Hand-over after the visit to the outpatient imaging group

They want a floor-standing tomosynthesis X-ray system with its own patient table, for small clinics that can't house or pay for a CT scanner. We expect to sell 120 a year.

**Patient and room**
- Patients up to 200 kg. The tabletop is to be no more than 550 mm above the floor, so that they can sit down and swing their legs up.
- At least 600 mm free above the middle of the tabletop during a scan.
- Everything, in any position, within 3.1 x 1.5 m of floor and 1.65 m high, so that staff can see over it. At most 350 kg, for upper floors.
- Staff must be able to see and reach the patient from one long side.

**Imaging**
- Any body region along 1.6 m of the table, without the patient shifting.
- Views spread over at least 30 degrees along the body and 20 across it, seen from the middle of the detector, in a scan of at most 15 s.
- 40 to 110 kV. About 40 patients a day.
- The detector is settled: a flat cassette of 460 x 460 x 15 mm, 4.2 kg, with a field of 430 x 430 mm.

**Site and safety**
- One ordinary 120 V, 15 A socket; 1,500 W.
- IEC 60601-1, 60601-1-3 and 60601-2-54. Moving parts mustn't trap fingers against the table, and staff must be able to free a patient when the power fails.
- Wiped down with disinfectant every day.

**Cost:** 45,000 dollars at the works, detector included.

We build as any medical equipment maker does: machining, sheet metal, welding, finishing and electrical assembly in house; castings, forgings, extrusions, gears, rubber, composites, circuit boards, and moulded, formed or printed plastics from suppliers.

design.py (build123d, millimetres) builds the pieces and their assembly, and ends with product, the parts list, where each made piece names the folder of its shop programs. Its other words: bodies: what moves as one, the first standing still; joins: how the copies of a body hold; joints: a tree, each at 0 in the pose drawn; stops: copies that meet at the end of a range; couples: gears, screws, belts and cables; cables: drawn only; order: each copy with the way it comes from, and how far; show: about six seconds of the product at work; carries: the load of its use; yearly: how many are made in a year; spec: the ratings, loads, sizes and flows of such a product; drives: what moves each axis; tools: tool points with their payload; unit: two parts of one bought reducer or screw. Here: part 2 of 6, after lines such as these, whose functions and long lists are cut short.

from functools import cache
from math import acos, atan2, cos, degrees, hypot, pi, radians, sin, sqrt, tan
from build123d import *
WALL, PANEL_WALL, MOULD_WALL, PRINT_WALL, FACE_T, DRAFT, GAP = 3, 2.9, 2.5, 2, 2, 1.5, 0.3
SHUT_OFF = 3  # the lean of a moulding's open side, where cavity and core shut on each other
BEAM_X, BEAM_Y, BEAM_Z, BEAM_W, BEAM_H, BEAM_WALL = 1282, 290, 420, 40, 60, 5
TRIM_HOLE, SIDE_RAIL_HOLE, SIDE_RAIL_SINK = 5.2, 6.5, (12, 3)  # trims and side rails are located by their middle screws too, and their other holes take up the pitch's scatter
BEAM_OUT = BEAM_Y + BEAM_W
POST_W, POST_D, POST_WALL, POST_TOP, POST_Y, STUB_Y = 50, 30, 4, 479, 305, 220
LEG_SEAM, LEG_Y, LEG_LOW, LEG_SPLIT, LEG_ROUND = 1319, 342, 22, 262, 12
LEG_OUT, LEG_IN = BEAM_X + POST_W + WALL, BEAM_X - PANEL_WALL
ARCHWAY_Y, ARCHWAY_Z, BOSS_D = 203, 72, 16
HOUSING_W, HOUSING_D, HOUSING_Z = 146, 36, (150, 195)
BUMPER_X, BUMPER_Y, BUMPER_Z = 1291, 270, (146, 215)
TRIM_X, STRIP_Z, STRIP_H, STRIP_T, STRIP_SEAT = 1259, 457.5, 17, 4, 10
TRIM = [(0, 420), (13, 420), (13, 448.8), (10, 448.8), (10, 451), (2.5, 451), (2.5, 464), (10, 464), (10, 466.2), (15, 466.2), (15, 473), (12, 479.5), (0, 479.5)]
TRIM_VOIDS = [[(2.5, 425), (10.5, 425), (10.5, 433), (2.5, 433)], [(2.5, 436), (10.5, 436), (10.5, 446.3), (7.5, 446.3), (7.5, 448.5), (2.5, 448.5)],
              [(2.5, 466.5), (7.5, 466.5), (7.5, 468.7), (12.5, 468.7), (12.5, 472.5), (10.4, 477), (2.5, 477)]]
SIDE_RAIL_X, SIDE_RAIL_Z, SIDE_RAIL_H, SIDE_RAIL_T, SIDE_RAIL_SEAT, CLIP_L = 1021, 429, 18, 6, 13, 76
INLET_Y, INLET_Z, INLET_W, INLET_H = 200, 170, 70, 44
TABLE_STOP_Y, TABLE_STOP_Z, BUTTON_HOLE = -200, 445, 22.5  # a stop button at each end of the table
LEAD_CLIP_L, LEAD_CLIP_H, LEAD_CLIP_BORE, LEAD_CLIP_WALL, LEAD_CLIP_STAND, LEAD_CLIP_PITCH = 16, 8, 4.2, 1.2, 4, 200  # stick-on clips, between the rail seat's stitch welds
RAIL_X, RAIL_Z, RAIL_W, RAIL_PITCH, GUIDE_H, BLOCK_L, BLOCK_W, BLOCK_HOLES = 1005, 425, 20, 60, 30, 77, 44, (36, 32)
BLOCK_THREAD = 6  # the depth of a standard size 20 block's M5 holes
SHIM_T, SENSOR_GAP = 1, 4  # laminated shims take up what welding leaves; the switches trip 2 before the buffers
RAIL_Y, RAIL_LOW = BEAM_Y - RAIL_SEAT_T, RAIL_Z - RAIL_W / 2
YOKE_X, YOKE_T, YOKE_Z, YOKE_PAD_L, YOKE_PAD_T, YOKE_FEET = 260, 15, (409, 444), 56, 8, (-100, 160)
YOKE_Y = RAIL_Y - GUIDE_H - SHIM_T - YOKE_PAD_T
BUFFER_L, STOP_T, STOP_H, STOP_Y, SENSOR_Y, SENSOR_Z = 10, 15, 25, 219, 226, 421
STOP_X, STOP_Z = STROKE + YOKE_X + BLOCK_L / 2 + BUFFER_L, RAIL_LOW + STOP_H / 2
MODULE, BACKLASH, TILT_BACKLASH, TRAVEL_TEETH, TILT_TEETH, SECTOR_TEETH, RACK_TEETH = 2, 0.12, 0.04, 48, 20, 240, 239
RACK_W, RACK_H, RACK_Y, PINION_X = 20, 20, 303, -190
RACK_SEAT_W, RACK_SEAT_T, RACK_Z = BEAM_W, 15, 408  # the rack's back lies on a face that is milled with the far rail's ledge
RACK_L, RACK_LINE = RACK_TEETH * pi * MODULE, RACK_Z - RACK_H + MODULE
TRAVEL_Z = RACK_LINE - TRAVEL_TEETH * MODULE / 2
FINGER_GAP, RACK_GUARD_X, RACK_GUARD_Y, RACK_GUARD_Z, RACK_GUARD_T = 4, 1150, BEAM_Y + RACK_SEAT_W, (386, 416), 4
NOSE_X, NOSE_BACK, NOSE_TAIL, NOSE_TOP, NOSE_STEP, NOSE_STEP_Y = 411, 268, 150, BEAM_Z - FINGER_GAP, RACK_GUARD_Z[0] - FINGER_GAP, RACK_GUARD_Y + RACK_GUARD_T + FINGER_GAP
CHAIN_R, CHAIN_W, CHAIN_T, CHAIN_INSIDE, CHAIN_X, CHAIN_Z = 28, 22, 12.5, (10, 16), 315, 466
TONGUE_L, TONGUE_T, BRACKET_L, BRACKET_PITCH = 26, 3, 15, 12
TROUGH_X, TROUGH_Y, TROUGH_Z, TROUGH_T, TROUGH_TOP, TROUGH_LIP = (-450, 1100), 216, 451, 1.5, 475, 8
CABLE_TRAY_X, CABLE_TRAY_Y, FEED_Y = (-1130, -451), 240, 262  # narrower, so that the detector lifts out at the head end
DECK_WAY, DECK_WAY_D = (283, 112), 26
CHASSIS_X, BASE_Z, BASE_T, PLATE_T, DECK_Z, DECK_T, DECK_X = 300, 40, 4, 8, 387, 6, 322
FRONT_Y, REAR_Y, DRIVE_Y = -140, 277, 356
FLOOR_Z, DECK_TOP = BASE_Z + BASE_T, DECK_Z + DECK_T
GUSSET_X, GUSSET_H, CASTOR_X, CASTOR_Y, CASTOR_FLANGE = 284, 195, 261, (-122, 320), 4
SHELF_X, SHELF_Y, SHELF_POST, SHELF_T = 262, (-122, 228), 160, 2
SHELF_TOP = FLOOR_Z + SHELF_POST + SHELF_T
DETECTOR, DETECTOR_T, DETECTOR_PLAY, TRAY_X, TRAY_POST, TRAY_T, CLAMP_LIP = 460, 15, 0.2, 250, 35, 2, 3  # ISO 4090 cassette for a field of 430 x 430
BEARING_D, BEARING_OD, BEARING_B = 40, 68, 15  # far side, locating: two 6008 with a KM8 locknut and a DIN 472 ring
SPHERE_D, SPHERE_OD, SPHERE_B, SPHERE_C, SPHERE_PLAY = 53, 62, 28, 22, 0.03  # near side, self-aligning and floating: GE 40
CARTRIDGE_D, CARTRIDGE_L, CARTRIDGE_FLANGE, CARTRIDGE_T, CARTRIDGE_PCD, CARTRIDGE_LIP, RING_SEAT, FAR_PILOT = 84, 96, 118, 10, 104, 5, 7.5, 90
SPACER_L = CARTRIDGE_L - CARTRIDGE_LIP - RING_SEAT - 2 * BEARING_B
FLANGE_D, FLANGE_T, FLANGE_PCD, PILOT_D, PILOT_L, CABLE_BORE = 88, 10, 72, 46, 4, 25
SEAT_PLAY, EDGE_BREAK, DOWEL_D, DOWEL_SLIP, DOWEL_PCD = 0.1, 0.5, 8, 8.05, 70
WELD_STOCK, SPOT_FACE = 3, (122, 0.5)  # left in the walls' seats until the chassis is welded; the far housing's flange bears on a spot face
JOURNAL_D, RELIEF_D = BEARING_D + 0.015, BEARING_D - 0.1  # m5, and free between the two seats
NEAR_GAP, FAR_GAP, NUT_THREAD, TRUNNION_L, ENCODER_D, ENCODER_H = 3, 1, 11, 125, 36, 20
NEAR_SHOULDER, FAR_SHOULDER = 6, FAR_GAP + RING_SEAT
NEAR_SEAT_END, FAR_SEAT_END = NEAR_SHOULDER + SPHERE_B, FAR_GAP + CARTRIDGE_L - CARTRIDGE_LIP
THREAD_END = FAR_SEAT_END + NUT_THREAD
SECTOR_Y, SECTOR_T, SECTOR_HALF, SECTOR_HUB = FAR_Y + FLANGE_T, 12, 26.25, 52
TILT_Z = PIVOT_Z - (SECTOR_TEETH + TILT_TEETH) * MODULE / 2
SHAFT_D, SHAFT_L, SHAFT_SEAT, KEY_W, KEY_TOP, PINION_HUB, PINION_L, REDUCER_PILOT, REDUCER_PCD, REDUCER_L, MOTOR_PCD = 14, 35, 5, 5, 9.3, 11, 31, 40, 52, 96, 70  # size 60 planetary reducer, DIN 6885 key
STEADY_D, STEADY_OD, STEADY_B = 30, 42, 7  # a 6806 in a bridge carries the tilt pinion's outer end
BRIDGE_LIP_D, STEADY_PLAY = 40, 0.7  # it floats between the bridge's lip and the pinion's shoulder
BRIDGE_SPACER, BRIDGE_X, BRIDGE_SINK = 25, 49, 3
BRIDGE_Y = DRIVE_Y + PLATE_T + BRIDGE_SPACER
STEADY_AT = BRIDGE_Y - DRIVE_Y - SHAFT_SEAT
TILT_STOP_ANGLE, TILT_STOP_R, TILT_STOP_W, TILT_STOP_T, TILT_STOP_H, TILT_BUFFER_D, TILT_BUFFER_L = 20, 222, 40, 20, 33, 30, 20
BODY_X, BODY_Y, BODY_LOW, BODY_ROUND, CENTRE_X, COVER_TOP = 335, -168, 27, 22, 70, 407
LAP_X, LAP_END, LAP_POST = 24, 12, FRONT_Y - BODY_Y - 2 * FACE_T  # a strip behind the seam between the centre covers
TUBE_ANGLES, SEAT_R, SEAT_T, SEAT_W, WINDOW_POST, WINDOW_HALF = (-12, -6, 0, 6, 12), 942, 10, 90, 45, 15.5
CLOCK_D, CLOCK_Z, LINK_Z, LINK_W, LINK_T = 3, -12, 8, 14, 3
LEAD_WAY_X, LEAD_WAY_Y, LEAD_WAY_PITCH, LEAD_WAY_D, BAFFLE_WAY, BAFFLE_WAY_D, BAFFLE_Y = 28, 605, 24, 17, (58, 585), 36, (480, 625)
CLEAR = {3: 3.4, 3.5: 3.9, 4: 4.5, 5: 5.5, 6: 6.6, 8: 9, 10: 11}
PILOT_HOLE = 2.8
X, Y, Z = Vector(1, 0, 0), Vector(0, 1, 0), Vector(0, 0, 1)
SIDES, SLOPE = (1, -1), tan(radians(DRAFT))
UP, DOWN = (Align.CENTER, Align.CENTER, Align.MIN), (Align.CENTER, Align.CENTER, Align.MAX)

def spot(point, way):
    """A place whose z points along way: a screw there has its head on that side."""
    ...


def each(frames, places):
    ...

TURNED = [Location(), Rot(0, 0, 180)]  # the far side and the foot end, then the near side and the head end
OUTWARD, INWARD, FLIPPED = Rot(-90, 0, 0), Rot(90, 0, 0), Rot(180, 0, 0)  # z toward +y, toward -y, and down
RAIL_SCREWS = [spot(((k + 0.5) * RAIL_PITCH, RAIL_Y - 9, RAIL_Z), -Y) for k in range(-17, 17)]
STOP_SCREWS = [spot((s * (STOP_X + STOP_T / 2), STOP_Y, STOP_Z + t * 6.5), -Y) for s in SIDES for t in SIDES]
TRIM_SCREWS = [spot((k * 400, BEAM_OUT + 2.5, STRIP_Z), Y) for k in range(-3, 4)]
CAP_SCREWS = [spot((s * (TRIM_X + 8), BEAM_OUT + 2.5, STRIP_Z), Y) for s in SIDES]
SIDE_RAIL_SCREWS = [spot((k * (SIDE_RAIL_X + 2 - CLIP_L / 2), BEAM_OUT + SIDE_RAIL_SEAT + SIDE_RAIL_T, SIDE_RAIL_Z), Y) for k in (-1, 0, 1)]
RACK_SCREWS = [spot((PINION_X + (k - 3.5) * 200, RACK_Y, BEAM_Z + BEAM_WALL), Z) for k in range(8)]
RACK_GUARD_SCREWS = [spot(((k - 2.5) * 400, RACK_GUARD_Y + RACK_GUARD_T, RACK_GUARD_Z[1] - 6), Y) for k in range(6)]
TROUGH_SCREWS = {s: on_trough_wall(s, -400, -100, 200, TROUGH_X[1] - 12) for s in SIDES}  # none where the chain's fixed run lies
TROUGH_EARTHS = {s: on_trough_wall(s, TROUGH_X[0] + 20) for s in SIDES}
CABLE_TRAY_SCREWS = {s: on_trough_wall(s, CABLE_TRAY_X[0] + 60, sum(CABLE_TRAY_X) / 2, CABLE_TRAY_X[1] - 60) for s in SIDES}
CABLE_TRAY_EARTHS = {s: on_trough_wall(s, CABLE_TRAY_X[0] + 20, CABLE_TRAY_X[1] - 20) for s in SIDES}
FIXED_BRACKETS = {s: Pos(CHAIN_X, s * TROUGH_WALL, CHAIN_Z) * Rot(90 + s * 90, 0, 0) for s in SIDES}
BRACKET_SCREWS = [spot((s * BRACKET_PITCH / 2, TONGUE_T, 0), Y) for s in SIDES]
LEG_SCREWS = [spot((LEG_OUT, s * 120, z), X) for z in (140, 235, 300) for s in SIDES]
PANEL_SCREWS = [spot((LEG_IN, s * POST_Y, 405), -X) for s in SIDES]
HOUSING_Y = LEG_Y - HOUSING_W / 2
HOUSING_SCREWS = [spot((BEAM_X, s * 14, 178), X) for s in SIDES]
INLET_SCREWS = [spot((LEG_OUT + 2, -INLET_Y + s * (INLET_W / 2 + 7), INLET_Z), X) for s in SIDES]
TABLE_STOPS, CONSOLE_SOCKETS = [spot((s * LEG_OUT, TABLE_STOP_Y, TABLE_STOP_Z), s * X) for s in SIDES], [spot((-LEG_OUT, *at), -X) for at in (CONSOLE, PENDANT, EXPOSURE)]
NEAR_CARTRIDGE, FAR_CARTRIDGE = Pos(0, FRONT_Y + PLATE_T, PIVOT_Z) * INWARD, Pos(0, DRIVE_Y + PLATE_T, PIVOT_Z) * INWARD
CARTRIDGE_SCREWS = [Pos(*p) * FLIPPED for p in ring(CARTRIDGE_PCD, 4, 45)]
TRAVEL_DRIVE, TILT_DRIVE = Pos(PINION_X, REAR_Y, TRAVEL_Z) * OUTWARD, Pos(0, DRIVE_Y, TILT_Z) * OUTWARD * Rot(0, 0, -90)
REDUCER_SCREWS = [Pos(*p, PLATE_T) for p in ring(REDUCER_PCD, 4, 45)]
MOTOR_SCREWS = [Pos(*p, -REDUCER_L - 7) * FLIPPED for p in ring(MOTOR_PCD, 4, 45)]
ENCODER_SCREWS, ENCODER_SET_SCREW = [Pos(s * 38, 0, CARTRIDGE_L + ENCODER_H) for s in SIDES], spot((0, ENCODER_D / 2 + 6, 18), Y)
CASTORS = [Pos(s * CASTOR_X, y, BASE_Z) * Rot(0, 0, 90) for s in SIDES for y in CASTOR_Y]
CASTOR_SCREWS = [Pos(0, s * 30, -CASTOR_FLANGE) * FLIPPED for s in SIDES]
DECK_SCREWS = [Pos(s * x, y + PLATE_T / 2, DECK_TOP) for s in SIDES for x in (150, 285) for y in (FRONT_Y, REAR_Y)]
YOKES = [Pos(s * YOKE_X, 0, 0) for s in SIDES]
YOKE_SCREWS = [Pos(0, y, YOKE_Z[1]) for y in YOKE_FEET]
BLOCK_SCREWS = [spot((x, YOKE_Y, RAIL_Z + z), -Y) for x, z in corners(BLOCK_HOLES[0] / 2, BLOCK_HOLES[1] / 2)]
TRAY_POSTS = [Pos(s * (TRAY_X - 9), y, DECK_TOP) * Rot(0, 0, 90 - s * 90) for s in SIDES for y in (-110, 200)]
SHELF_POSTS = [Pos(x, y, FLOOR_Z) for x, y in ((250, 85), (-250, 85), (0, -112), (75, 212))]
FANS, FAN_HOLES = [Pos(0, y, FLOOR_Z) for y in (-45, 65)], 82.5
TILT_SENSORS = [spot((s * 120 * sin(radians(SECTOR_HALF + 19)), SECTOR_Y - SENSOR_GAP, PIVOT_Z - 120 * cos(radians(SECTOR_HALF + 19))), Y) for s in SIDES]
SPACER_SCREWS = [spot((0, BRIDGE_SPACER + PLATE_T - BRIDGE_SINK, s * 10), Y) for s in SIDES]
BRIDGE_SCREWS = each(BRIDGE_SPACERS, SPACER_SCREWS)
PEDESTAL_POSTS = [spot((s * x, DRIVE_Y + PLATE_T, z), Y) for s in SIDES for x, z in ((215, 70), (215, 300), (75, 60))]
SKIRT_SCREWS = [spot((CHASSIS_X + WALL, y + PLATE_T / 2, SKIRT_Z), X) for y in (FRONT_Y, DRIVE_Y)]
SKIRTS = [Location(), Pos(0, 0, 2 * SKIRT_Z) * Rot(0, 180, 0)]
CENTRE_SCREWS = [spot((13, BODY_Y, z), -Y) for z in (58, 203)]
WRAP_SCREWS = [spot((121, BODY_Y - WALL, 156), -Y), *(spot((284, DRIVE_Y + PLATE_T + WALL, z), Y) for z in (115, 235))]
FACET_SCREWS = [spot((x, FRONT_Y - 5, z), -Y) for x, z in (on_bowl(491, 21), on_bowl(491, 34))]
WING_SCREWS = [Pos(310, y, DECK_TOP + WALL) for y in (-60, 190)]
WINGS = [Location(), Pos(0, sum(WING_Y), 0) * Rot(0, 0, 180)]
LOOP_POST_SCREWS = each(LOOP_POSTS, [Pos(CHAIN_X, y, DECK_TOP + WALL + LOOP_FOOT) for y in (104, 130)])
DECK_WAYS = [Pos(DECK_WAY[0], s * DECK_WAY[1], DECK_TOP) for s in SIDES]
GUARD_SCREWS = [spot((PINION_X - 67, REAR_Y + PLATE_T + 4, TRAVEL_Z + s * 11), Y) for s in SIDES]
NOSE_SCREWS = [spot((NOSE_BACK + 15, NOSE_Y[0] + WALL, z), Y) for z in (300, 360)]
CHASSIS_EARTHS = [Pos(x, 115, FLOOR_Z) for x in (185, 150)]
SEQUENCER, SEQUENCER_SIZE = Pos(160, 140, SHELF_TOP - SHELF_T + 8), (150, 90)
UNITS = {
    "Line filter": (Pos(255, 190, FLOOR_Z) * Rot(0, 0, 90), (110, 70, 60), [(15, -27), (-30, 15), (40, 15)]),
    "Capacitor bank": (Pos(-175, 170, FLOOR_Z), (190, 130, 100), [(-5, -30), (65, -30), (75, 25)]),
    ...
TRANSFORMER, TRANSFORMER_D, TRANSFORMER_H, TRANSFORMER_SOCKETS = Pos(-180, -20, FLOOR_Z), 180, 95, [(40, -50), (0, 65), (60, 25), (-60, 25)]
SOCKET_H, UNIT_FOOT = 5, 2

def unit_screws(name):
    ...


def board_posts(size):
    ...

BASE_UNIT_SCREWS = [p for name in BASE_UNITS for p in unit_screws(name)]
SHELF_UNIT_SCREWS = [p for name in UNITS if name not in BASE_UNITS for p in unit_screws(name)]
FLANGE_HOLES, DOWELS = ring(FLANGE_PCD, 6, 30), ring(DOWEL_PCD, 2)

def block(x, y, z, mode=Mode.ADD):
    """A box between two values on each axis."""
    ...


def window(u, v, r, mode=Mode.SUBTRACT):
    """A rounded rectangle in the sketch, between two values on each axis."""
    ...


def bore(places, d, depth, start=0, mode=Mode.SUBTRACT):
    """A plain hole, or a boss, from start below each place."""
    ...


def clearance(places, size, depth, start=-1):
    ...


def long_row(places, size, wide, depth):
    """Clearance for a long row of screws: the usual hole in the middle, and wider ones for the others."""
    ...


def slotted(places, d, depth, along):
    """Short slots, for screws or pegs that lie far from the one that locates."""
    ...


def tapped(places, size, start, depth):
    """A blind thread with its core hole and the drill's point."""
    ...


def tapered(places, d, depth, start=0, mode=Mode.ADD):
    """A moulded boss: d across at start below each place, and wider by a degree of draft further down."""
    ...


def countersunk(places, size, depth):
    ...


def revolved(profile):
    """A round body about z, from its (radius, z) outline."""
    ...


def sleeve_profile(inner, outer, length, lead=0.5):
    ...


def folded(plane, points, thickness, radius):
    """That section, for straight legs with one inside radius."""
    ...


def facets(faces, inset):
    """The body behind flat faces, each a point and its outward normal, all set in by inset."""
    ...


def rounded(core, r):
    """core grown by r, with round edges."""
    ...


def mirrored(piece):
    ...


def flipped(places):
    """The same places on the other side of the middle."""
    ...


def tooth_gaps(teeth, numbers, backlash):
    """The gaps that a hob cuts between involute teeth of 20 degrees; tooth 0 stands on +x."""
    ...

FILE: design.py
@cache
def leg_pan(face, low, high, wall):
    """A table leg's cover from the seam to the face at x, drawn on past its cut edges."""
    way = 1 if face > LEG_SEAM else -1
    faces = [((face, 0, 0), (way, 0, 0)), ((LEG_SEAM - way * 40, 0, 0), (-way, 0, 0)), ((LEG_SEAM, 0, low - 25), (way * SLOPE, 0, -1)), ((LEG_SEAM, 0, high + 25), (way * SLOPE, 0, 1)),
             *(((LEG_SEAM, s * LEG_Y, 0), (way * SLOPE, s, 0)) for s in SIDES)]
    return rounded(facets(faces, LEG_ROUND), LEG_ROUND - wall)


OUTER_PAN, LOWER_PAN, UPPER_PAN = (LEG_OUT, LEG_LOW, POST_TOP), (LEG_IN, LEG_LOW, LEG_SPLIT - GAP), (LEG_IN, LEG_SPLIT + GAP, BEAM_Z - 1)


def leg_shell(face, low, high, wall=PANEL_WALL):
    add(leg_pan(face, low, high, 0))
    add(leg_pan(face, low, high, wall), mode=Mode.SUBTRACT)
    way = 1 if face > LEG_SEAM else -1
    block((LEG_SEAM + way * GAP, face + way), (-400, 400), (low, high), Mode.INTERSECT)


def archway():
    with BuildSketch(Plane.YZ.offset(LEG_IN - 1)) as cut:
        window((-ARCHWAY_Y, ARCHWAY_Y), (LEG_LOW - 20, ARCHWAY_Z), 10, Mode.ADD)
    return cut.sketch


def inlet_window():
    with BuildSketch(Plane.YZ.offset(LEG_IN - 1)) as cut:
        with Locations((-INLET_Y, INLET_Z)):
            RectangleRounded(INLET_W + 1, INLET_H + 1, 5)
    return cut.sketch


def end_cover(sockets):
    with BuildPart() as cover:
        leg_shell(*OUTER_PAN, WALL)
        extrude(archway(), amount=60, mode=Mode.SUBTRACT)
        clearance(LEG_SCREWS, 3.5, WALL + 1)
        bore(sockets, BUTTON_HOLE, WALL + 2, -1)
    return cover.part


@cache
def make_foot_end_cover():
    return end_cover(TABLE_STOPS[:1])


@cache
def make_head_end_cover():
    with BuildPart() as cover:
        add(end_cover(each(TURNED[1:], [TABLE_STOPS[1], *CONSOLE_SOCKETS])))
        extrude(inlet_window(), amount=60, mode=Mode.SUBTRACT)
        clearance(INLET_SCREWS, 4, WALL + 3)
    return cover.part


@cache
def make_lower_leg_panel():
    with BuildPart() as panel:
        leg_shell(*LOWER_PAN)
        extrude(archway(), amount=60, mode=Mode.SUBTRACT)
        clearance(each([Pos(0, s * HOUSING_Y) for s in SIDES], HOUSING_SCREWS), 3.5, WALL + 1)
    return panel.part


@cache
def make_upper_leg_panel():
    with BuildPart() as panel:
        leg_shell(*UPPER_PAN)
        clearance(PANEL_SCREWS, 4, WALL + 1)
    return panel.part


# Each end cover is screwed to six posts that are cemented to the inner panels
@cache
def make_leg_boss():
    with BuildPart() as boss:
        Cylinder(BOSS_D / 2, POST_W, align=DOWN)
        bore([Location()], PILOT_HOLE, 14)
    return boss.part


def housing_body(wall):
    """A foot's housing, drawn on past its open back and bottom."""
    nose = LEG_IN - HOUSING_D
    faces = [((nose, 0, 0), -X), ((LEG_IN + 30, 0, 0), X), ((0, 0, LEG_LOW - 30), -Z), ((nose, 0, HOUSING_Z[0]), (HOUSING_Z[0] - HOUSING_Z[1], 0, HOUSING_D)),
             *(((LEG_IN, s * HOUSING_W / 2, 0), (-SLOPE, s, 0)) for s in SIDES), *(((nose, s * (HOUSING_W / 2 - 16), 0), (-0.7, s, 0)) for s in SIDES)]
    return rounded(facets(faces, 8), 8 - wall)


@cache
def housing_outside():
    with BuildPart() as solid:
        add(housing_body(0))
        add(facets([((LEG_IN, 0, 0), X), ((LEG_IN, 0, LEG_LOW), (-tan(radians(SHUT_OFF)), 0, -1))], 0), mode=Mode.INTERSECT)
    return solid.part


@cache
def make_foot_housing():
    with BuildPart() as housing:
        add(housing_outside())
        add(housing_body(MOULD_WALL), mode=Mode.SUBTRACT)
        tapered(HOUSING_SCREWS, 7, 16, PANEL_WALL)
        add(housing_outside(), mode=Mode.INTERSECT)
        bore(HOUSING_SCREWS, PILOT_HOLE, 9.5, PANEL_WALL)
    return housing.part


@cache
def make_right_bumper():
    out = 0.1 + MOULD_WALL / 2
    side = lambda x: (x, LEG_Y + out - (x - LEG_SEAM) * SLOPE)
    with BuildPart() as bumper:
        section = folded(Plane.XY.offset(LEG_LOW), [side(BUMPER_X), side(LEG_OUT + out), (LEG_OUT + out, BUMPER_Y)], MOULD_WALL, LEG_ROUND + 0.1)
        extrude(section, amount=BUMPER_Z[1] - LEG_LOW, dir=Z)
        split(bisect_by=Plane((BUMPER_X, 0, BUMPER_Z[0]), z_dir=(BUMPER_Z[0] - BUMPER_Z[1], 0, LEG_OUT - LEG_ROUND - 1 - BUMPER_X)), keep=Keep.BOTTOM)
    return bumper.part


@cache
def make_left_bumper():
    return mirrored(make_right_bumper())


def trim_section(x):
    with BuildSketch(Plane.YZ.offset(x).shift_origin((x, BEAM_OUT, 0))) as section:
        Polygon(*TRIM, align=None)
        for void in TRIM_VOIDS:
            Polygon(*void, align=None, mode=Mode.SUBTRACT)
    return section.sketch


@cache
def make_edge_trim():
    with BuildPart() as trim:
        extrude(trim_section(0), amount=TRIM_X - GAP, both=True)
        long_row(TRIM_SCREWS, 4, TRIM_HOLE, 3.5)
        long_row(SIDE_RAIL_SCREWS, 5, SIDE_RAIL_HOLE, 21)
    return trim.part


@cache
def make_right_corner_cap():
    knee = LEG_IN - GAP - TRIM_X - GAP
    with BuildPart() as cap:
        extrude(trim_section(TRIM_X + GAP), amount=LEG_SEAM - TRIM_X - 2 * GAP)
        with BuildSketch(Plane.XZ.offset(-BEAM_OUT - SIDE_RAIL_SEAT)):
            with Locations((TRIM_X + GAP, BEAM_Z - knee)):
                Rectangle(knee, knee + 1, align=Align.MIN)
                Circle(knee - 1.2, mode=Mode.SUBTRACT)
        extrude(amount=PRINT_WALL)
        clearance(CAP_SCREWS[:1], 4, 3.5)
    return cap.part


@cache
def make_left_corner_cap():
    return mirrored(make_right_corner_cap())


@cache
def make_blue_strip():
    with BuildPart() as strip:
        Box(2 * (LEG_SEAM - 1), STRIP_T, STRIP_H)
    return strip.part


@cache
def make_side_rail():
    with BuildPart() as rail:
        with BuildSketch(Plane.YZ):
            with Locations((BEAM_OUT + SIDE_RAIL_SEAT + SIDE_RAIL_T / 2, SIDE_RAIL_Z)):
                RectangleRounded(SIDE_RAIL_T, SIDE_RAIL_H, 1.5)
        extrude(amount=SIDE_RAIL_X, both=True)
        bore(SIDE_RAIL_SCREWS, *SIDE_RAIL_SINK)  # under the caps
        long_row(SIDE_RAIL_SCREWS, 5, SIDE_RAIL_HOLE, SIDE_RAIL_T + 1)
    return rail.part


@cache
def make_rail_cap():
    with BuildPart() as cap:
        Box(CLIP_L, SIDE_RAIL_H + 3.2, SIDE_RAIL_T + 1.3, align=UP)
        chamfer(cap.edges().group_by(Axis.Z)[-1], 0.6)
        Box(CLIP_L, SIDE_RAIL_H + 0.2, SIDE_RAIL_T - 0.2, align=UP, mode=Mode.SUBTRACT)
    return cap.part


# Guides, end stops, rack, energy chains, inlet and the sockets of the controls
def rail_section(play):
    half = [(10, 0), (10, 5), (7.5, 7.5), (7.5, 10), (10, 12.5), (10, 15.5), (8, 17.5)]
    with BuildSketch(Plane.YZ) as section:
        Polygon(*[(RAIL_Y - h, RAIL_Z + w) for w, h in half], *[(RAIL_Y - h, RAIL_Z - w) for w, h in half[::-1]], align=None)
        if play:
            offset(amount=play, kind=Kind.INTERSECTION)
    return section.sketch


@cache
def make_guide_rail():
    with BuildPart() as rail:
        extrude(rail_section(0), amount=RAIL_X, both=True)
        bore(RAIL_SCREWS, 6, 10)
        bore(RAIL_SCREWS, 9.5, 10, -10)
    return rail.part


@cache
def make_guide_block():
    with BuildPart() as slide:
        block((-BLOCK_L / 2, BLOCK_L / 2), (RAIL_Y - GUIDE_H, RAIL_Y - 4.6), (RAIL_Z - BLOCK_W / 2, RAIL_Z + BLOCK_W / 2))
        extrude(rail_section(0.04), amount=BLOCK_L, both=True, mode=Mode.SUBTRACT)
        bore(BLOCK_SCREWS, 5, BLOCK_THREAD, YOKE_PAD_T + SHIM_T)
    return slide.part


BUFFER = spot((STOP_X, RAIL_Y - 25.5, STOP_Z), -X)


@cache
def make_stop_block():
    with BuildPart() as stop:
        block((STOP_X, STOP_X + STOP_T), (STOP_Y, RAIL_Y), (STOP_Z - STOP_H / 2, STOP_Z + STOP_H / 2))
        clearance(STOP_SCREWS[:2], 5, RAIL_Y - STOP_Y + 1)
        bore([BUFFER], 4, STOP_T)
    return stop.part


@cache
def make_travel_buffer():
    with BuildPart() as buffer:
        Cylinder(7.5, BUFFER_L, align=UP)
        Cylinder(2, 10, align=DOWN)
    return buffer.part


RACK_X = (PINION_X - RACK_L / 2, PINION_X + RACK_L / 2)


@cache
def make_rack():
    half = lambda rise: (pi * MODULE + 2 * BACKLASH) / 4 - rise * tan(radians(20))
    flanks = [(RACK_X[0] + (k + 0.5) * pi * MODULE + s * half(rise), RACK_LINE + rise) for k in range(RACK_TEETH) for s, rise in ((-1, -MODULE), (-1, 1.25 * MODULE), (1, 1.25 * MODULE), (1, -MODULE))]
    with BuildPart() as rack:
        outline = Wire.make_polygon([(RACK_X[0], RACK_Z), (RACK_X[0], RACK_Z - RACK_H), *flanks, (RACK_X[1], RACK_Z - RACK_H), (RACK_X[1], RACK_Z)])
        extrude(wall_plane(RACK_Y - RACK_W / 2) * Face(outline), amount=RACK_W, dir=Y, clean=False)
        tapped(RACK_SCREWS, 5, BEAM_WALL + BEAM_Z - RACK_Z, 9.5)
    return rack.part


@cache
def make_rack_guard():
    with BuildPart() as strip:  # reaches below the teeth, and past the carriage's noses at both ends of the stroke
        block((-RACK_GUARD_X, RACK_GUARD_X), (RACK_GUARD_Y, RACK_GUARD_Y + RACK_GUARD_T), RACK_GUARD_Z)
        countersunk(RACK_GUARD_SCREWS, 4, RACK_GUARD_T)
    return strip.part


def trough(span, lip_y, side, screws, far_screws=()):
    """A folded shelf with a lip, along the inside of a beam; its far screws stand in slots."""
    lip, floor, wall = side * (lip_y + TROUGH_T / 2), TROUGH_Z + TROUGH_T / 2, side * (BEAM_Y - TROUGH_T / 2)
    with BuildPart() as shelf:
        extrude(folded(Plane.YZ.offset(span[0]), [(lip, TROUGH_Z + TROUGH_LIP), (lip, floor), (wall, floor), (wall, TROUGH_TOP)], TROUGH_T, TROUGH_T), amount=span[1] - span[0], dir=X)
        clearance(screws, 4, TONGUE_T + TROUGH_T + 1)
        if far_screws:
            slotted(far_screws, CLEAR[4], TROUGH_T + 1, X)
    return shelf.part


def chain_trough(side):
    return trough(TROUGH_X, TROUGH_Y, side, each([FIXED_BRACKETS[side]], BRACKET_SCREWS), TROUGH_SCREWS[side] + TROUGH_EARTHS[side])


@cache
def make_far_trough():
    return chain_trough(1)


@cache
def make_near_trough():
    return chain_trough(-1)


@cache
def make_cable_tray():
    return trough(CABLE_TRAY_X, CABLE_TRAY_Y, 1, CABLE_TRAY_SCREWS[1] + CABLE_TRAY_EARTHS[1])


@cache
def make_chain_bracket():
    with BuildPart() as bracket:  # stands on its side like the links, and is screwed on by a tongue on the chain's outer face
        with BuildSketch(Plane.YZ.offset(TONGUE_L / 2)):
            with Locations((CHAIN_T / 2, 0)):
                Rectangle(CHAIN_T, CHAIN_W)
                Rectangle(*CHAIN_INSIDE, mode=Mode.SUBTRACT)
        extrude(amount=BRACKET_L)
        block((-TONGUE_L / 2, TONGUE_L / 2), (0, TONGUE_T), (-CHAIN_W / 2, CHAIN_W / 2))
        countersunk(BRACKET_SCREWS, 4, TONGUE_T)
    return bracket.part


@cache
def make_cable_clip():
    r = LEAD_CLIP_BORE / 2
    with BuildPart() as clip:  # the lead is pressed in between its lips
        with BuildSketch(Plane.YZ):
            Circle(r + LEAD_CLIP_WALL)
            with Locations((-LEAD_CLIP_STAND, 0)):
                Rectangle(LEAD_CLIP_STAND - r + LEAD_CLIP_WALL / 2, LEAD_CLIP_H, align=(Align.MIN, Align.CENTER))
            Circle(r, mode=Mode.SUBTRACT)
            Polygon((0, 0), (2 * r, -2 * r), (2 * r, 2 * r), align=None, mode=Mode.SUBTRACT)
        extrude(amount=LEAD_CLIP_L / 2, both=True)
    return clip.part


CONSOLE_L = 24


@cache
def make_console_socket():
    with BuildPart() as socket:
        add(revolved(((0, -CONSOLE_L), (11, -CONSOLE_L), (11, 0), (14, 0), (14, 3), (11.5, 3), (11.5, 12), (9.5, 12), (9.5, 2), (0, 2))))
    return socket.part


@cache
def make_mains_inlet():
    with BuildPart() as inlet:
        with BuildSketch(Plane.YZ.offset(LEG_OUT)):
            with Locations((-INLET_Y, INLET_Z)):
                RectangleRounded(INLET_W + 28, INLET_H + 10, 4)
        extrude(amount=2)
        with BuildSketch(Plane.YZ.offset(LEG_OUT)):
            with Locations((-INLET_Y, INLET_Z)):
                RectangleRounded(INLET_W, INLET_H, 5)
        extrude(amount=-36)
        with BuildSketch(Plane.YZ.offset(LEG_OUT + 2)):
            with Locations((-INLET_Y - 14, INLET_Z)):
                RectangleRounded(29.5, 21.5, 3)  # IEC 60320 C20
            with Locations((-INLET_Y + 20, INLET_Z)):
                Rectangle(12, 9)  # RJ45
        extrude(amount=-17, mode=Mode.SUBTRACT)
        clearance(INLET_SCREWS, 4, 3)
    return inlet.part


# ======================================== Carriage ========================================

def wall_plane(y):
    return Plane.XZ.offset(-y)


# The welded chassis, with the deck and the two yokes that hang it on the guide blocks
def fan_screws(place, pitch):
    return [place * Pos(s * pitch / 2, s * pitch / 2, 25) for s in SIDES]


def fan_grille(r):
    """Slots in the sketch under a fan, too narrow for a finger."""
    for k in range(-3, 4):
        with Locations((0, k * r / 3.6)):
            SlotOverall(2 * r * sqrt(1 - (k / 3.6) ** 2), r / 6.4, mode=Mode.SUBTRACT)


@cache
def make_base_plate():
    with BuildPart() as base:
        with BuildSketch(Plane.XY.offset(BASE_Z)):
            window((-CHASSIS_X, CHASSIS_X), (FRONT_Y, DRIVE_Y + PLATE_T), 2, Mode.ADD)
            for fan in FANS:
                with Locations((0, fan.position.Y)):
                    fan_grille(44)
        extrude(amount=BASE_T)
        bore(each(CASTORS, CASTOR_SCREWS), 4, 12)
        bore(BASE_UNIT_SCREWS + SHELF_POSTS + CHASSIS_EARTHS, 4, 12)
        bore([p for fan in FANS for p in fan_screws(fan, FAN_HOLES)], 4, 35)
        clearance([TRANSFORMER], 8, BASE_T + 1)
    return base.part


def cartridge_seat(cartridge, pilot):
    """Both seats of the tilt axis are bored in line after welding."""
    bore([cartridge * FLIPPED], pilot + SEAT_PLAY, PLATE_T + 2, -1)
    clearance(each([cartridge], CARTRIDGE_SCREWS), 6, PLATE_T + 1)


def reducer_seat(drive):
    bore([drive], REDUCER_PILOT + SEAT_PLAY, PLATE_T + 2, -PLATE_T - 1)
    clearance(each([drive], REDUCER_SCREWS), 5, PLATE_T + 1)


@cache
def make_front_wall():
    with BuildPart() as wall:
        with BuildSketch(wall_plane(FRONT_Y)):
            window((-CHASSIS_X, CHASSIS_X), (FLOOR_Z, DECK_Z), 1, Mode.ADD)
            for s in SIDES:
                window((s * 145, s * 265), (75, 195), 15)
                window((s * 85, s * 245), (285, 355), 15)
                window((s * 35, s * 100), (75, 255), 15)
        extrude(amount=PLATE_T, dir=Y)
        cartridge_seat(NEAR_CARTRIDGE, CARTRIDGE_D)
        screws = WRAP_SCREWS[:1] + FACET_SCREWS
        bore(CENTRE_SCREWS + screws + flipped(screws), 4, 45)
        tapped([p for p in DECK_SCREWS if p.position.Y < 0], 5, DECK_T, 12)
        tapped(each(SKIRTS, SKIRT_SCREWS[:1]), 4, WALL, 9)
    return wall.part


@cache
def make_rear_wall():
    with BuildPart() as wall:
        with BuildSketch(wall_plane(REAR_Y)):
            window((-CHASSIS_X, CHASSIS_X), (FLOOR_Z, DECK_Z), 1, Mode.ADD)
            window((-132, 132), (225, DECK_Z + 40), 15)
            window((-48, 48), (0, TILT_Z + 50), 10)
            for s in SIDES:
                window((s * 85, s * 255), (75, 190), 15)
            window((165, 255), (220, 350), 15)
        extrude(amount=PLATE_T, dir=Y)
        reducer_seat(TRAVEL_DRIVE)
        bore(GUARD_SCREWS + NOSE_SCREWS + flipped(NOSE_SCREWS), 4, 2 * PLATE_T)
        tapped([p for p in DECK_SCREWS if p.position.Y > 0], 5, DECK_T, 12)
    return wall.part


STOP_LEAD = (110, 365)

@cache
def make_drive_wall():
    with BuildPart() as wall:
        with BuildSketch(wall_plane(DRIVE_Y)):
            shoulder = [(CHASSIS_X, FLOOR_Z), (CHASSIS_X, 250), (248, 285), (248, 325), (190, 400)]
            Polygon(*shoulder, *[(-x, z) for x, z in shoulder[::-1]], align=None)
            for s in SIDES:
                window((s * 85, s * 195), (75, 155), 15)
            with Locations(*[(s * STOP_LEAD[0], STOP_LEAD[1]) for s in SIDES]):
                Circle(10, mode=Mode.SUBTRACT)
        extrude(amount=PLATE_T, dir=Y)
        cartridge_seat(FAR_CARTRIDGE, FAR_PILOT)
        bore([FAR_CARTRIDGE], *SPOT_FACE, -PLATE_T)
        reducer_seat(TILT_DRIVE)
        bore(TILT_SENSORS, 8, 25)
        bore(BRIDGE_SCREWS, 6, 45)
        bore(PEDESTAL_POSTS + WRAP_SCREWS[1:] + flipped(WRAP_SCREWS[1:]), 4, 14)
        tapped(each(SKIRTS, SKIRT_SCREWS[1:]), 4, WALL, 9)
    return wall.part


@cache
def make_gusset():
    depth = DRIVE_Y - REAR_Y - PLATE_T
    with BuildPart() as gusset:
        with BuildSketch(Plane.YZ):
            Polygon((10, 0), (depth - 10, 0), (depth, 10), (depth, GUSSET_H), (0, GUSSET_H), (0, 10), align=None)
        extrude(amount=BASE_T / 2, both=True)
    return gusset.part


@cache
def make_deck():
    with BuildPart() as deck:
        with BuildSketch(Plane.XY.offset(DECK_Z)):
            window((-DECK_X, DECK_X), (FRONT_Y - 4, REAR_Y + PLATE_T + 4), 5, Mode.ADD)
            window((-175, 175), (-95, 255), 20)
            window((-70, 70), (FRONT_Y - 20, FRONT_Y), 3)  # clears the near bearing's flange
        extrude(amount=DECK_T)
        bore(DECK_WAYS, DECK_WAY_D, DECK_T)
        clearance(DECK_SCREWS, 5, DECK_T + 1)
        clearance(each(YOKES, YOKE_SCREWS), 8, 70)
        bore(TRAY_POSTS + each(WINGS, WING_SCREWS) + LOOP_POST_SCREWS, 4, 20)
    return deck.part


def grommet(hole, wall, rim=2):
    with BuildPart() as bush:
        inner, groove, lip = hole / 2 - 2, hole / 2, hole / 2 + rim
        add(revolved(((inner, 1.5), (lip, 1.5), (lip, 0), (groove, 0), (groove, -wall), (lip, -wall), (lip, -wall - 1.5), (inner, -wall - 1.5))))
    return bush.part


@cache
def make_deck_grommet():
    return grommet(DECK_WAY_D, DECK_T)


@cache
def make_baffle_grommet():
    return grommet(BAFFLE_WAY_D, BASE_T)


@cache
def make_split_grommet():
    with BuildPart() as bush:
        add(grommet(LEAD_WAY_D, BASE_T, 1.2))
        block((-0.25, 0.25), (0, LEAD_WAY_D), (-2 * BASE_T, BASE_T), Mode.SUBTRACT)
    return bush.part


@cache
def make_yoke():
    with BuildPart() as yoke:
        with BuildSketch(Plane.YZ) as side:
            with Locations((0, YOKE_Z[0])):
                Rectangle(2 * YOKE_Y, YOKE_Z[1] - YOKE_Z[0], align=(Align.CENTER, Align.MIN))
            with Locations(*[(y, DECK_TOP + SHIM_T) for y in YOKE_FEET]):
                Rectangle(44, YOKE_Z[0] - DECK_TOP - SHIM_T, align=(Align.CENTER, Align.MIN))
            fillet([v for v in side.vertices() if abs(v.Y - YOKE_Z[0]) < 0.1 and abs(v.X) < YOKE_Y - 1], 8)
        extrude(amount=YOKE_T / 2, both=True)
        clearance(YOKE_SCREWS, 8, 60)
        bore([spot((YOKE_T, SENSOR_Y, SENSOR_Z), X)], 8, 2 * YOKE_T)  # M8 x 1 for the limit switch
    return yoke.part


@cache
def make_shim():
    with BuildPart() as shim:
        Box(YOKE_T, 44, SHIM_T, align=UP)
        Hole(CLEAR[8] / 2)
    return shim.part


def pad(y, thickness):
    with BuildPart() as plate:
        with BuildSketch(wall_plane(y)):
            with Locations((0, RAIL_Z)):
                RectangleRounded(YOKE_PAD_L, BLOCK_W, 3)
        extrude(amount=thickness, dir=Y)
        clearance(BLOCK_SCREWS, 5, YOKE_PAD_T + SHIM_T + 1)
    return plate.part


@cache
def make_yoke_pad():
    return pad(YOKE_Y, YOKE_PAD_T)  # both pads are faced after welding


@cache
def make_block_shim():
    return pad(YOKE_Y + YOKE_PAD_T, SHIM_T)  # peeled to fit once the near beam has been set parallel to the far one


@cache
def make_castor():
    with BuildPart() as castor:
        with BuildSketch():
            SlotOverall(76, 46, rotation=90)
        extrude(amount=-CASTOR_FLANGE)
        add(revolved(((0, 0), (22, 0), (22, -26), (16, -32), (0, -32))))
        with Locations((0, 0, 15 - BASE_Z)):
            Sphere(15)
        clearance(CASTOR_SCREWS, 4, CASTOR_FLANGE + 1)
    return castor.part


# The far trunnion turns in a clamped pair of ball bearings, which locate the arch. The near one lies in a spherical bearing that is free to slide in its housing
def housing_outline(pilot, seat):
    return ((pilot / 2 - 0.8, 0), (pilot / 2, 0.8), (pilot / 2, seat), (CARTRIDGE_FLANGE / 2, seat), (CARTRIDGE_FLANGE / 2, PLATE_T + CARTRIDGE_T), (CARTRIDGE_D / 2, PLATE_T + CARTRIDGE_T),
            (CARTRIDGE_D / 2, CARTRIDGE_L - 0.8), (CARTRIDGE_D / 2 - 0.8, CARTRIDGE_L))


RING_GROOVE, NEAR_BORE = (71, RING_SEAT - 2.65, RING_SEAT), (SPHERE_OD + SPHERE_PLAY) / 2
CARTRIDGE_PROFILE = ((BEARING_OD / 2 + 0.8, 0), *housing_outline(FAR_PILOT, PLATE_T - SPOT_FACE[1]), (31.8, CARTRIDGE_L), (31, CARTRIDGE_L - 0.8), (31, CARTRIDGE_L - CARTRIDGE_LIP), (BEARING_OD / 2, CARTRIDGE_L - CARTRIDGE_LIP), (BEARING_OD / 2, 0.8))
NEAR_HOUSING_PROFILE = ((NEAR_BORE + 0.8, 0), *housing_outline(CARTRIDGE_D, PLATE_T), (NEAR_BORE + 0.8, CARTRIDGE_L), (NEAR_BORE, CARTRIDGE_L - 0.8), (NEAR_BORE, 0.8))


@cache
def make_bearing_housing():
    with BuildPart() as housing:
        add(revolved(CARTRIDGE_PROFILE))
        bore([Pos(0, 0, RING_GROOVE[2])], RING_GROOVE[0], RING_GROOVE[2] - RING_GROOVE[1])
        bore(CARTRIDGE_SCREWS, 6, PLATE_T + CARTRIDGE_T)
        tapped(ENCODER_SCREWS, 3, ENCODER_H, 7)
    return housing.part


@cache
def make_near_bearing_housing():
    with BuildPart() as housing:
        add(revolved(NEAR_HOUSING_PROFILE))
        bore(CARTRIDGE_SCREWS, 6, CARTRIDGE_T, PLATE_T)
    return housing.part


@cache
def make_bearing_outer_ring():
    with BuildPart() as race:
        add(revolved(((29.5, 0), (33, 0), (BEARING_OD / 2, 1), (BEARING_OD / 2, BEARING_B - 1), (33, BEARING_B), (29.5, BEARING_B), (29.5, 14.5), (24.55, 14.5), (24.55, 11), (26.05, 9.5), (26.05, 5.5), (24.55, 4), (24.55, 0.5), (29.5, 0.5))))
    return race.part


@cache
def make_bearing_inner_ring():
    with BuildPart() as race:
        add(revolved(((21, 0), (24.5, 0), (24.5, 4.03), (26, 5.53), (26, 9.47), (24.5, 10.97), (24.5, BEARING_B), (21, BEARING_B), (BEARING_D / 2, BEARING_B - 1), (BEARING_D / 2, 1))))
    return race.part


@cache
def make_spherical_outer_ring():
    with BuildPart() as race:
        Cylinder(SPHERE_OD / 2, SPHERE_C)
        chamfer(race.edges().filter_by(GeomType.CIRCLE), 1)
        Sphere(SPHERE_D / 2 + SPHERE_PLAY, mode=Mode.SUBTRACT)
    return race.part


@cache
def make_spherical_inner_ring():
    with BuildPart() as race:
        Sphere(SPHERE_D / 2)
        Box(SPHERE_OD, SPHERE_OD, SPHERE_B, mode=Mode.INTERSECT)
        Hole(BEARING_D / 2)
    return race.part


OUTER_SPACER_PROFILE, INNER_SPACER_PROFILE = sleeve_profile(61, BEARING_OD - 0.2, SPACER_L), sleeve_profile(BEARING_D + 0.2, 47, SPACER_L)


@cache
def make_outer_spacer():
    with BuildPart() as spacer:
        add(revolved(OUTER_SPACER_PROFILE))
    return spacer.part


@cache
def make_inner_spacer():
    with BuildPart() as spacer:
        add(revolved(INNER_SPACER_PROFILE))
    return spacer.part


@cache
def make_retaining_ring():
    with BuildPart() as clip:
        with BuildSketch():
            Circle(RING_GROOVE[0] / 2 - 0.02)
            with Locations((1, 0)):
                Circle(30.4, mode=Mode.SUBTRACT)
            with PolarLocations(31.5, 2, -20, 80):
                Circle(3.8)
                Circle(1.25, mode=Mode.SUBTRACT)
            with Locations((33, 0)):
                Rectangle(12, 17, mode=Mode.SUBTRACT)
        extrude(amount=-2.5)
    return clip.part


def trunnion_profile(shoulder_d, shoulder, seat_end, length, nose=()):
    """Pilot, flange, shoulder, journal and the locknut's thread, round a bore."""
    back, thread_end, r = -FLANGE_T - PILOT_L, seat_end + NUT_THREAD, CABLE_BORE / 2
    return ((r + 1, back), (PILOT_D / 2 - 0.85, back), (PILOT_D / 2 - 0.05, back + 0.8), (PILOT_D / 2 - 0.05, -FLANGE_T), (FLANGE_D / 2 - EDGE_BREAK, -FLANGE_T), (FLANGE_D / 2, EDGE_BREAK - FLANGE_T),
            (FLANGE_D / 2, -EDGE_BREAK), (FLANGE_D / 2 - EDGE_BREAK, 0), (shoulder_d / 2, 0), (shoulder_d / 2, shoulder), (JOURNAL_D / 2, shoulder), (JOURNAL_D / 2, seat_end - 3),
            (BEARING_D / 2, seat_end - 2.5), (BEARING_D / 2, thread_end - 1.2), (BEARING_D / 2 - 1.2, thread_end), *nose, (r + 1, length), (r, length - 1), (r, back + 1))


TRUNNION_PROFILE = trunnion_profile(48, FAR_SHOULDER, FAR_SEAT_END, TRUNNION_L, ((ENCODER_D / 2, THREAD_END), (ENCODER_D / 2, TRUNNION_L - 0.8), (ENCODER_D / 2 - 0.8, TRUNNION_L)))
NEAR_TRUNNION_PROFILE = trunnion_profile(45, NEAR_SHOULDER, NEAR_SEAT_END, NEAR_SEAT_END + NUT_THREAD)
RELIEF = (FAR_SHOULDER + BEARING_B, FAR_SEAT_END - BEARING_B)


def trunnion(profile):
    with BuildPart() as axle:
        add(revolved(profile))
        bore([Pos(*p) for p in FLANGE_HOLES], 6, FLANGE_T)
        bore([Pos(*p) for p in DOWELS], DOWEL_D, FLANGE_T)
    return axle.part


@cache
def make_trunnion():
    with BuildPart() as axle:
        add(trunnion(TRUNNION_PROFILE))
        extrude(tube_section(Plane.XY.offset(RELIEF[0]), RELIEF_D + 2, 1), amount=RELIEF[1] - RELIEF[0], mode=Mode.SUBTRACT)
    return axle.part


@cache
def make_near_trunnion():
    return trunnion(NEAR_TRUNNION_PROFILE)


@cache
def make_locknut():
    with BuildPart() as nut:
        add(revolved(((BEARING_D / 2, 0), (24.4, 0), (29, 2.5), (29, 9), (BEARING_D / 2, 9))))
        with PolarLocations(29, 4):
            Box(5, 6, 20, mode=Mode.SUBTRACT)
    return nut.part


def dowel(length, d=DOWEL_D):
    with BuildPart() as pin:
        Cylinder(d / 2, length, align=UP)
        chamfer(pin.edges().filter_by(GeomType.CIRCLE), d / 10)
    return pin.part


@cache
def make_hub_dowel():
    return dowel(20)


@cache
def make_drive_dowel():
    return dowel(65)


@cache
def make_cheek_dowel():
    return dowel(14)


@cache
def make_tube_dowel():
    return dowel(8, CLOCK_D)


@cache
def make_encoder_body():
    with BuildPart() as body:
        add(revolved(((23.2, CARTRIDGE_L + 8), (42, CARTRIDGE_L + 8), (42, CARTRIDGE_L + ENCODER_H), (23.2, CARTRIDGE_L + ENCODER_H))))
        bore(ENCODER_SCREWS, 7, ENCODER_H, mode=Mode.ADD)
        block((-6, 6), (-50, -40), (CARTRIDGE_L + 9, CARTRIDGE_L + 19))
        clearance(ENCODER_SCREWS, 3, ENCODER_H + 1)
    return body.part


@cache
def make_encoder_hub():
    with BuildPart() as hub:
        add(revolved(sleeve_profile(ENCODER_D + 0.04, 46, TRUNNION_L - THREAD_END)))
        bore([ENCODER_SET_SCREW], 4, 8)
    return hub.part


# Gearing, reducers, motors and limit switches
def sector_blank():
    pitch_r = SECTOR_TEETH * MODULE / 2
    fan = lambda r, half: [(0, 0), *((r * cos(radians(a)) * 1.2, r * sin(radians(a)) * 1.2) for a in (-half, half))]
    with BuildPart() as sector:
        with BuildSketch() as blank:
            Circle(pitch_r + MODULE)
            Polygon(*fan(pitch_r, SECTOR_HALF), align=None, mode=Mode.INTERSECT)
            Circle(SECTOR_HUB)
            fillet([v for v in blank.vertices() if v.X > 0 and abs(hypot(v.X, v.Y) - SECTOR_HUB) < 0.1 and abs(v.Y) > 1], 20)
            Circle(PILOT_D / 2, mode=Mode.SUBTRACT)
        extrude(amount=SECTOR_T)
        with BuildSketch() as opening:
            Polygon((105, -22), (205, -68), (212, 0), (205, 68), (105, 22), align=None)
            fillet(opening.vertices(), 12)
        extrude(amount=SECTOR_T, mode=Mode.SUBTRACT)
        with Locations(Pos(0, 0, SECTOR_T) * Rot(0, 0, -90)):
            with Locations(*FLANGE_HOLES):
                Hole(CLEAR[6] / 2)
            with Locations(*DOWELS):
                Hole(DOWEL_SLIP / 2)
    return sector.part


@cache
def make_sector():
    count = int(SECTOR_HALF * SECTOR_TEETH / 360) + 1
    with BuildPart() as sector:
        add(sector_blank())
        extrude(tooth_gaps(SECTOR_TEETH, range(-count, count), TILT_BACKLASH), amount=SECTOR_T, dir=Z, mode=Mode.SUBTRACT)
    return sector.part


def pinion_profile(teeth, teeth_end, *nose):
    tip = (teeth + 2) * MODULE / 2
    return (SHAFT_D / 2 + 0.5, 0), (13.5, 0), (14, 0.5), (14, PINION_HUB - 1), (15, PINION_HUB), (tip - 0.5, PINION_HUB), (tip, PINION_HUB + 0.5), (tip, teeth_end - 0.5), (tip - 0.5, teeth_end), *nose, (SHAFT_D / 2, PINION_L), (SHAFT_D / 2, 0.5)


STEADY_JOURNAL, STEADY_END, STEADY_SHOULDER = STEADY_D - 0.01, STEADY_AT + STEADY_B, STEADY_AT - STEADY_PLAY  # g5
TILT_TEETH_END = STEADY_SHOULDER - 0.5
TRAVEL_PINION_PROFILE = pinion_profile(TRAVEL_TEETH, PINION_L)
TILT_PINION_PROFILE = pinion_profile(TILT_TEETH, TILT_TEETH_END, (16.25, TILT_TEETH_END), (16.25, STEADY_SHOULDER), (STEADY_JOURNAL / 2, STEADY_SHOULDER), (STEADY_JOURNAL / 2, STEADY_END - 0.5), (STEADY_JOURNAL / 2 - 0.5, STEADY_END),
                                     (10.5, STEADY_END), (10.5, PINION_L))


def pinion(profile, teeth, backlash):
    with BuildPart() as wheel:
        add(revolved(profile))
        extrude(tooth_gaps(teeth, range(teeth), backlash), amount=PINION_L, dir=Z, mode=Mode.SUBTRACT)
        block((0, KEY_TOP), (-KEY_W / 2, KEY_W / 2), (0, PINION_L), Mode.SUBTRACT)
    return wheel.part


@cache
def make_travel_pinion():
    return pinion(TRAVEL_PINION_PROFILE, TRAVEL_TEETH, BACKLASH)


@cache
def make_tilt_pinion():
    return pinion(TILT_PINION_PROFILE, TILT_TEETH, TILT_BACKLASH)


@cache
def make_steady_outer_ring():
    with BuildPart() as race:
        add(revolved(((19.5, 0), (20.7, 0), (STEADY_OD / 2, 0.3), (STEADY_OD / 2, STEADY_B - 0.3), (20.7, STEADY_B), (19.5, STEADY_B), (19.5, 6.7), (16.75, 6.7), (16.75, 5.3), (17.75, 4.3), (17.75, 2.7), (16.75, 1.7), (16.75, 0.3), (19.5, 0.3))))
    return race.part


@cache
def make_steady_inner_ring():
    with BuildPart() as race:
        add(revolved(((15.3, 0), (16.7, 0), (16.7, 1.73), (17.7, 2.73), (17.7, 4.27), (16.7, 5.27), (16.7, STEADY_B), (15.3, STEADY_B), (STEADY_D / 2, STEADY_B - 0.3), (STEADY_D / 2, 0.3))))
    return race.part


BRIDGE_BORE, BRIDGE_SINK_D = STEADY_OD - 0.012, 12  # M6


@cache
def make_pinion_bridge():
    with BuildPart() as bridge:  # its bearing centres it on the pinion before the screws are tightened
        with BuildSketch(wall_plane(BRIDGE_Y)):
            with Locations((0, TILT_Z)):
                RectangleRounded(2 * BRIDGE_X + BRIDGE_SPACER, 56, 8)
                Circle(BRIDGE_LIP_D / 2, mode=Mode.SUBTRACT)
        extrude(amount=PLATE_T, dir=Y)
        bore([spot((0, BRIDGE_Y, TILT_Z), -Y)], BRIDGE_BORE, STEADY_B)
        clearance(BRIDGE_SCREWS, 6, PLATE_T)
        bore(BRIDGE_SCREWS, BRIDGE_SINK_D, BRIDGE_SINK, -BRIDGE_SINK)
    return bridge.part


@cache
def make_bridge_spacer():
    with BuildPart() as spacer:
        Box(BRIDGE_SPACER, BRIDGE_SPACER, 40, align=(Align.CENTER, Align.MIN, Align.CENTER))
        clearance(SPACER_SCREWS, 6, BRIDGE_SPACER + PLATE_T)
    return spacer.part


@cache
def make_pinion_guard():
    r, face, w = (TRAVEL_TEETH + 2) * MODULE / 2 + 3, REAR_Y + PLATE_T, PRINT_WALL

    def trough(y, radius):
        with BuildSketch(wall_plane(y)) as outline:
            with Locations((PINION_X, TRAVEL_Z)):
                Circle(radius)
                Rectangle(2 * radius, radius, align=(Align.CENTER, Align.MIN), mode=Mode.SUBTRACT)
                Rectangle(2 * radius, NOSE_STEP - TRAVEL_Z, align=(Align.CENTER, Align.MIN))
        return outline.sketch

    with BuildPart() as guard:
        extrude(trough(face, r + w), amount=35 + w, dir=Y)
        block((PINION_X - 75, PINION_X - r + 3), (face, face + 4), (TRAVEL_Z - 19, TRAVEL_Z + 19))
        extrude(trough(face, r), amount=35, dir=Y, mode=Mode.SUBTRACT)
        clearance(GUARD_SCREWS, 4, 5)
    return guard.part


@cache
def make_shaft_washer():
    with BuildPart() as washer:
        Cylinder(10, 1.5, align=UP)
        Hole(5.3 / 2)
    return washer.part


@cache
def make_reducer_case():
    with BuildPart() as case:
        add(revolved(((0, 3), (REDUCER_PILOT / 2 - 0.5, 3), (REDUCER_PILOT / 2, 2.5), (REDUCER_PILOT / 2, 0), (30, 0), (30, 24 - REDUCER_L), (0, 24 - REDUCER_L))))
        with BuildSketch(Plane.XY.offset(-REDUCER_L)):
            RectangleRounded(60, 60, 5)
        extrude(amount=24)
        add(revolved(((0, 3), (8.55, 3), (8.55, -9.95), (12.05, -9.95), (12.05, -70.05), (10.05, -70.05), (10.05, 3.5 - REDUCER_L), (25.05, 3.5 - REDUCER_L), (25.05, -REDUCER_L), (0, -REDUCER_L))), mode=Mode.SUBTRACT)
        bore(REDUCER_SCREWS, 5, 10, PLATE_T)
        bore(MOTOR_SCREWS, 4, 11, 7)
    return case.part


@cache
def make_reducer_output():
    with BuildPart() as shaft:
        add(revolved(((0, -40), (12, -40), (12, -10), (8.5, -10), (8.5, SHAFT_SEAT), (SHAFT_D / 2 - 0.01, SHAFT_SEAT), (SHAFT_D / 2 - 0.01, SHAFT_L - 0.5), (SHAFT_D / 2 - 0.5, SHAFT_L), (0, SHAFT_L))))
        block((4, KEY_TOP - 0.3), (0.02 - KEY_W / 2, KEY_W / 2 - 0.02), (SHAFT_SEAT + 2, SHAFT_L - 3))
        bore([Pos(0, 0, SHAFT_L)], 5, 13)
    return shaft.part


@cache
def make_reducer_input():
    with BuildPart() as shaft:
        add(revolved(((0, -40.1), (12, -40.1), (12, -70), (10, -70), (10, 5 - REDUCER_L), (SHAFT_D / 2, 5 - REDUCER_L), (SHAFT_D / 2, 31 - REDUCER_L), (0, 31 - REDUCER_L))))
        block((0, KEY_TOP - 0.2), (-KEY_W / 2, KEY_W / 2), (-REDUCER_L, 31 - REDUCER_L), Mode.SUBTRACT)
    return shaft.part


MOTOR_L, MOTOR_SOCKETS = 125, (-45, -108)


@cache
def make_motor_stator():
    with BuildPart() as motor:  # size 60 servo flange: pilot 50, holes on a circle of 70
        with BuildSketch():
            RectangleRounded(60, 60, 5)
        extrude(amount=-7)
        with BuildSketch(Plane.XY.offset(-7)) as body:
            Rectangle(60, 60)
            chamfer(body.vertices(), 18)
        extrude(amount=7 - MOTOR_L)
        Cylinder(25, 3, align=UP)
        for z in MOTOR_SOCKETS:
            block((30, 38), (-9, 9), (z - 9, z + 9))
        add(revolved(((0, 3), (7.05, 3), (7.05, -11.95), (15.3, -11.95), (15.3, -70.05), (7.05, -70.05), (7.05, -116), (0, -116))), mode=Mode.SUBTRACT)
        clearance(each([Pos(0, 0, REDUCER_L)], MOTOR_SCREWS), 4, 8)
    return motor.part


@cache
def make_motor_rotor():
    with BuildPart() as rotor:
        add(revolved(((0, 30), (SHAFT_D / 2, 30), (SHAFT_D / 2, -12), (15, -12), (15, -70), (7, -70), (7, -115), (0, -115))))
        block((4, KEY_TOP - 0.3), (-KEY_W / 2, KEY_W / 2), (8, 28))
    return rotor.part


SENSOR_L = 60


@cache
def make_limit_switch():
    with BuildPart() as sensor:
        Cylinder(4, SENSOR_L, align=DOWN)
    return sensor.part


@cache
def make_tilt_stop():
    wall = DRIVE_Y + PLATE_T - SECTOR_Y - SECTOR_T / 2
    with BuildPart() as stop:  # welded to the drive wall, square to the sector's edge
        block((-TILT_STOP_W / 2, TILT_STOP_W / 2), (wall, wall + TILT_STOP_H), (-TILT_STOP_T, 0))
        bore([Location()], 8, TILT_STOP_T)
    return stop.part


@cache
def make_tilt_buffer():
    with BuildPart() as buffer:
        Cylinder(TILT_BUFFER_D / 2, TILT_BUFFER_L, align=UP)
        Cylinder(4, TILT_STOP_T, align=DOWN)
    return buffer.part


# Supplies, controls, fans and boards, on the base plate and on a shelf above it
def hex_post(size, length, stud):
    """A hexagonal spacer with a stud below and a thread on top."""
    with BuildPart() as post:
        with BuildSketch():
            RegularPolygon({3: 5.5, 4: 7}[size] / 2, 6, major_radius=False)
        extrude(amount=length)
        Cylinder(size / 2, stud, align=DOWN)
        bore([Pos(0, 0, length)], size, min(10, length - 3))
    return post.part


@cache
def make_shelf_post():
    return hex_post(4, SHELF_POST, 6)


@cache
def make_short_post():
    return hex_post(4, TRAY_POST, 6)


@cache
def make_cover_post():
    return hex_post(4, FRONT_Y - BODY_Y - FACE_T, 6)


@cache
def make_lap_post():
    return hex_post(4, LAP_POST, 6)


@cache
def make_window_post():
    return hex_post(4, WINDOW_POST, 6)


@cache
def make_board_post():
    return hex_post(3, 10, 6)


@cache
def make_clinch_post():
    with BuildPart() as post:
        Cylinder(2.1, 8, align=UP)
        Hole(1.5)
    return post.part


@cache
def make_clinch_nut():
    with BuildPart() as body:
        add(revolved(((2, -0.9), (2.7, -0.9), (2.7, 0), (3.95, 0), (3.95, 2), (2, 2))))
    return body.part


@cache
def make_shelf():
    z = SHELF_TOP - SHELF_T / 2
    with BuildPart() as shelf:
        section = folded(wall_plane(SHELF_Y[0]), [(-SHELF_X, z - 18), (-SHELF_X, z), (SHELF_X, z), (SHELF_X, z - 18)], SHELF_T, SHELF_T)
        extrude(section, amount=SHELF_Y[1] - SHELF_Y[0], dir=Y)
        with BuildSketch(Plane.XY.offset(SHELF_TOP)):
            window((-55, 55), (20, 212), 10, Mode.ADD)
            window((-250, -108), (-8, 18), 8, Mode.ADD)
            window((125, 215), (12, 38), 8, Mode.ADD)
        extrude(amount=-SHELF_T, mode=Mode.SUBTRACT)
        clearance(each(SHELF_POSTS, [Pos(0, 0, SHELF_POST + SHELF_T)]), 4, SHELF_T + 1)
        bore(SHELF_UNIT_SCREWS, 5.4, 6)
        bore(each([SEQUENCER], board_posts(SEQUENCER_SIZE)), 4.2, 10)
    return shelf.part


def unit(name):
    """A boxed unit with a foot at each end and its sockets on top."""
    place, (length, width, height), sockets = UNITS[name]
    with BuildPart() as case:
        Box(length, width, height, align=UP)
        chamfer(case.edges().group_by(Axis.Z)[-1], 1.5)
        Box(length + 26, width, UNIT_FOOT, align=UP)
        with Locations(*[(x, y, height) for x, y in sockets]):
            Box(10, 12, SOCKET_H, align=UP)
        clearance(each([place.inverse()], unit_screws(name)), 4, UNIT_FOOT + 1)
    return case.part


@cache
def make_line_filter():
    return unit("Line filter")
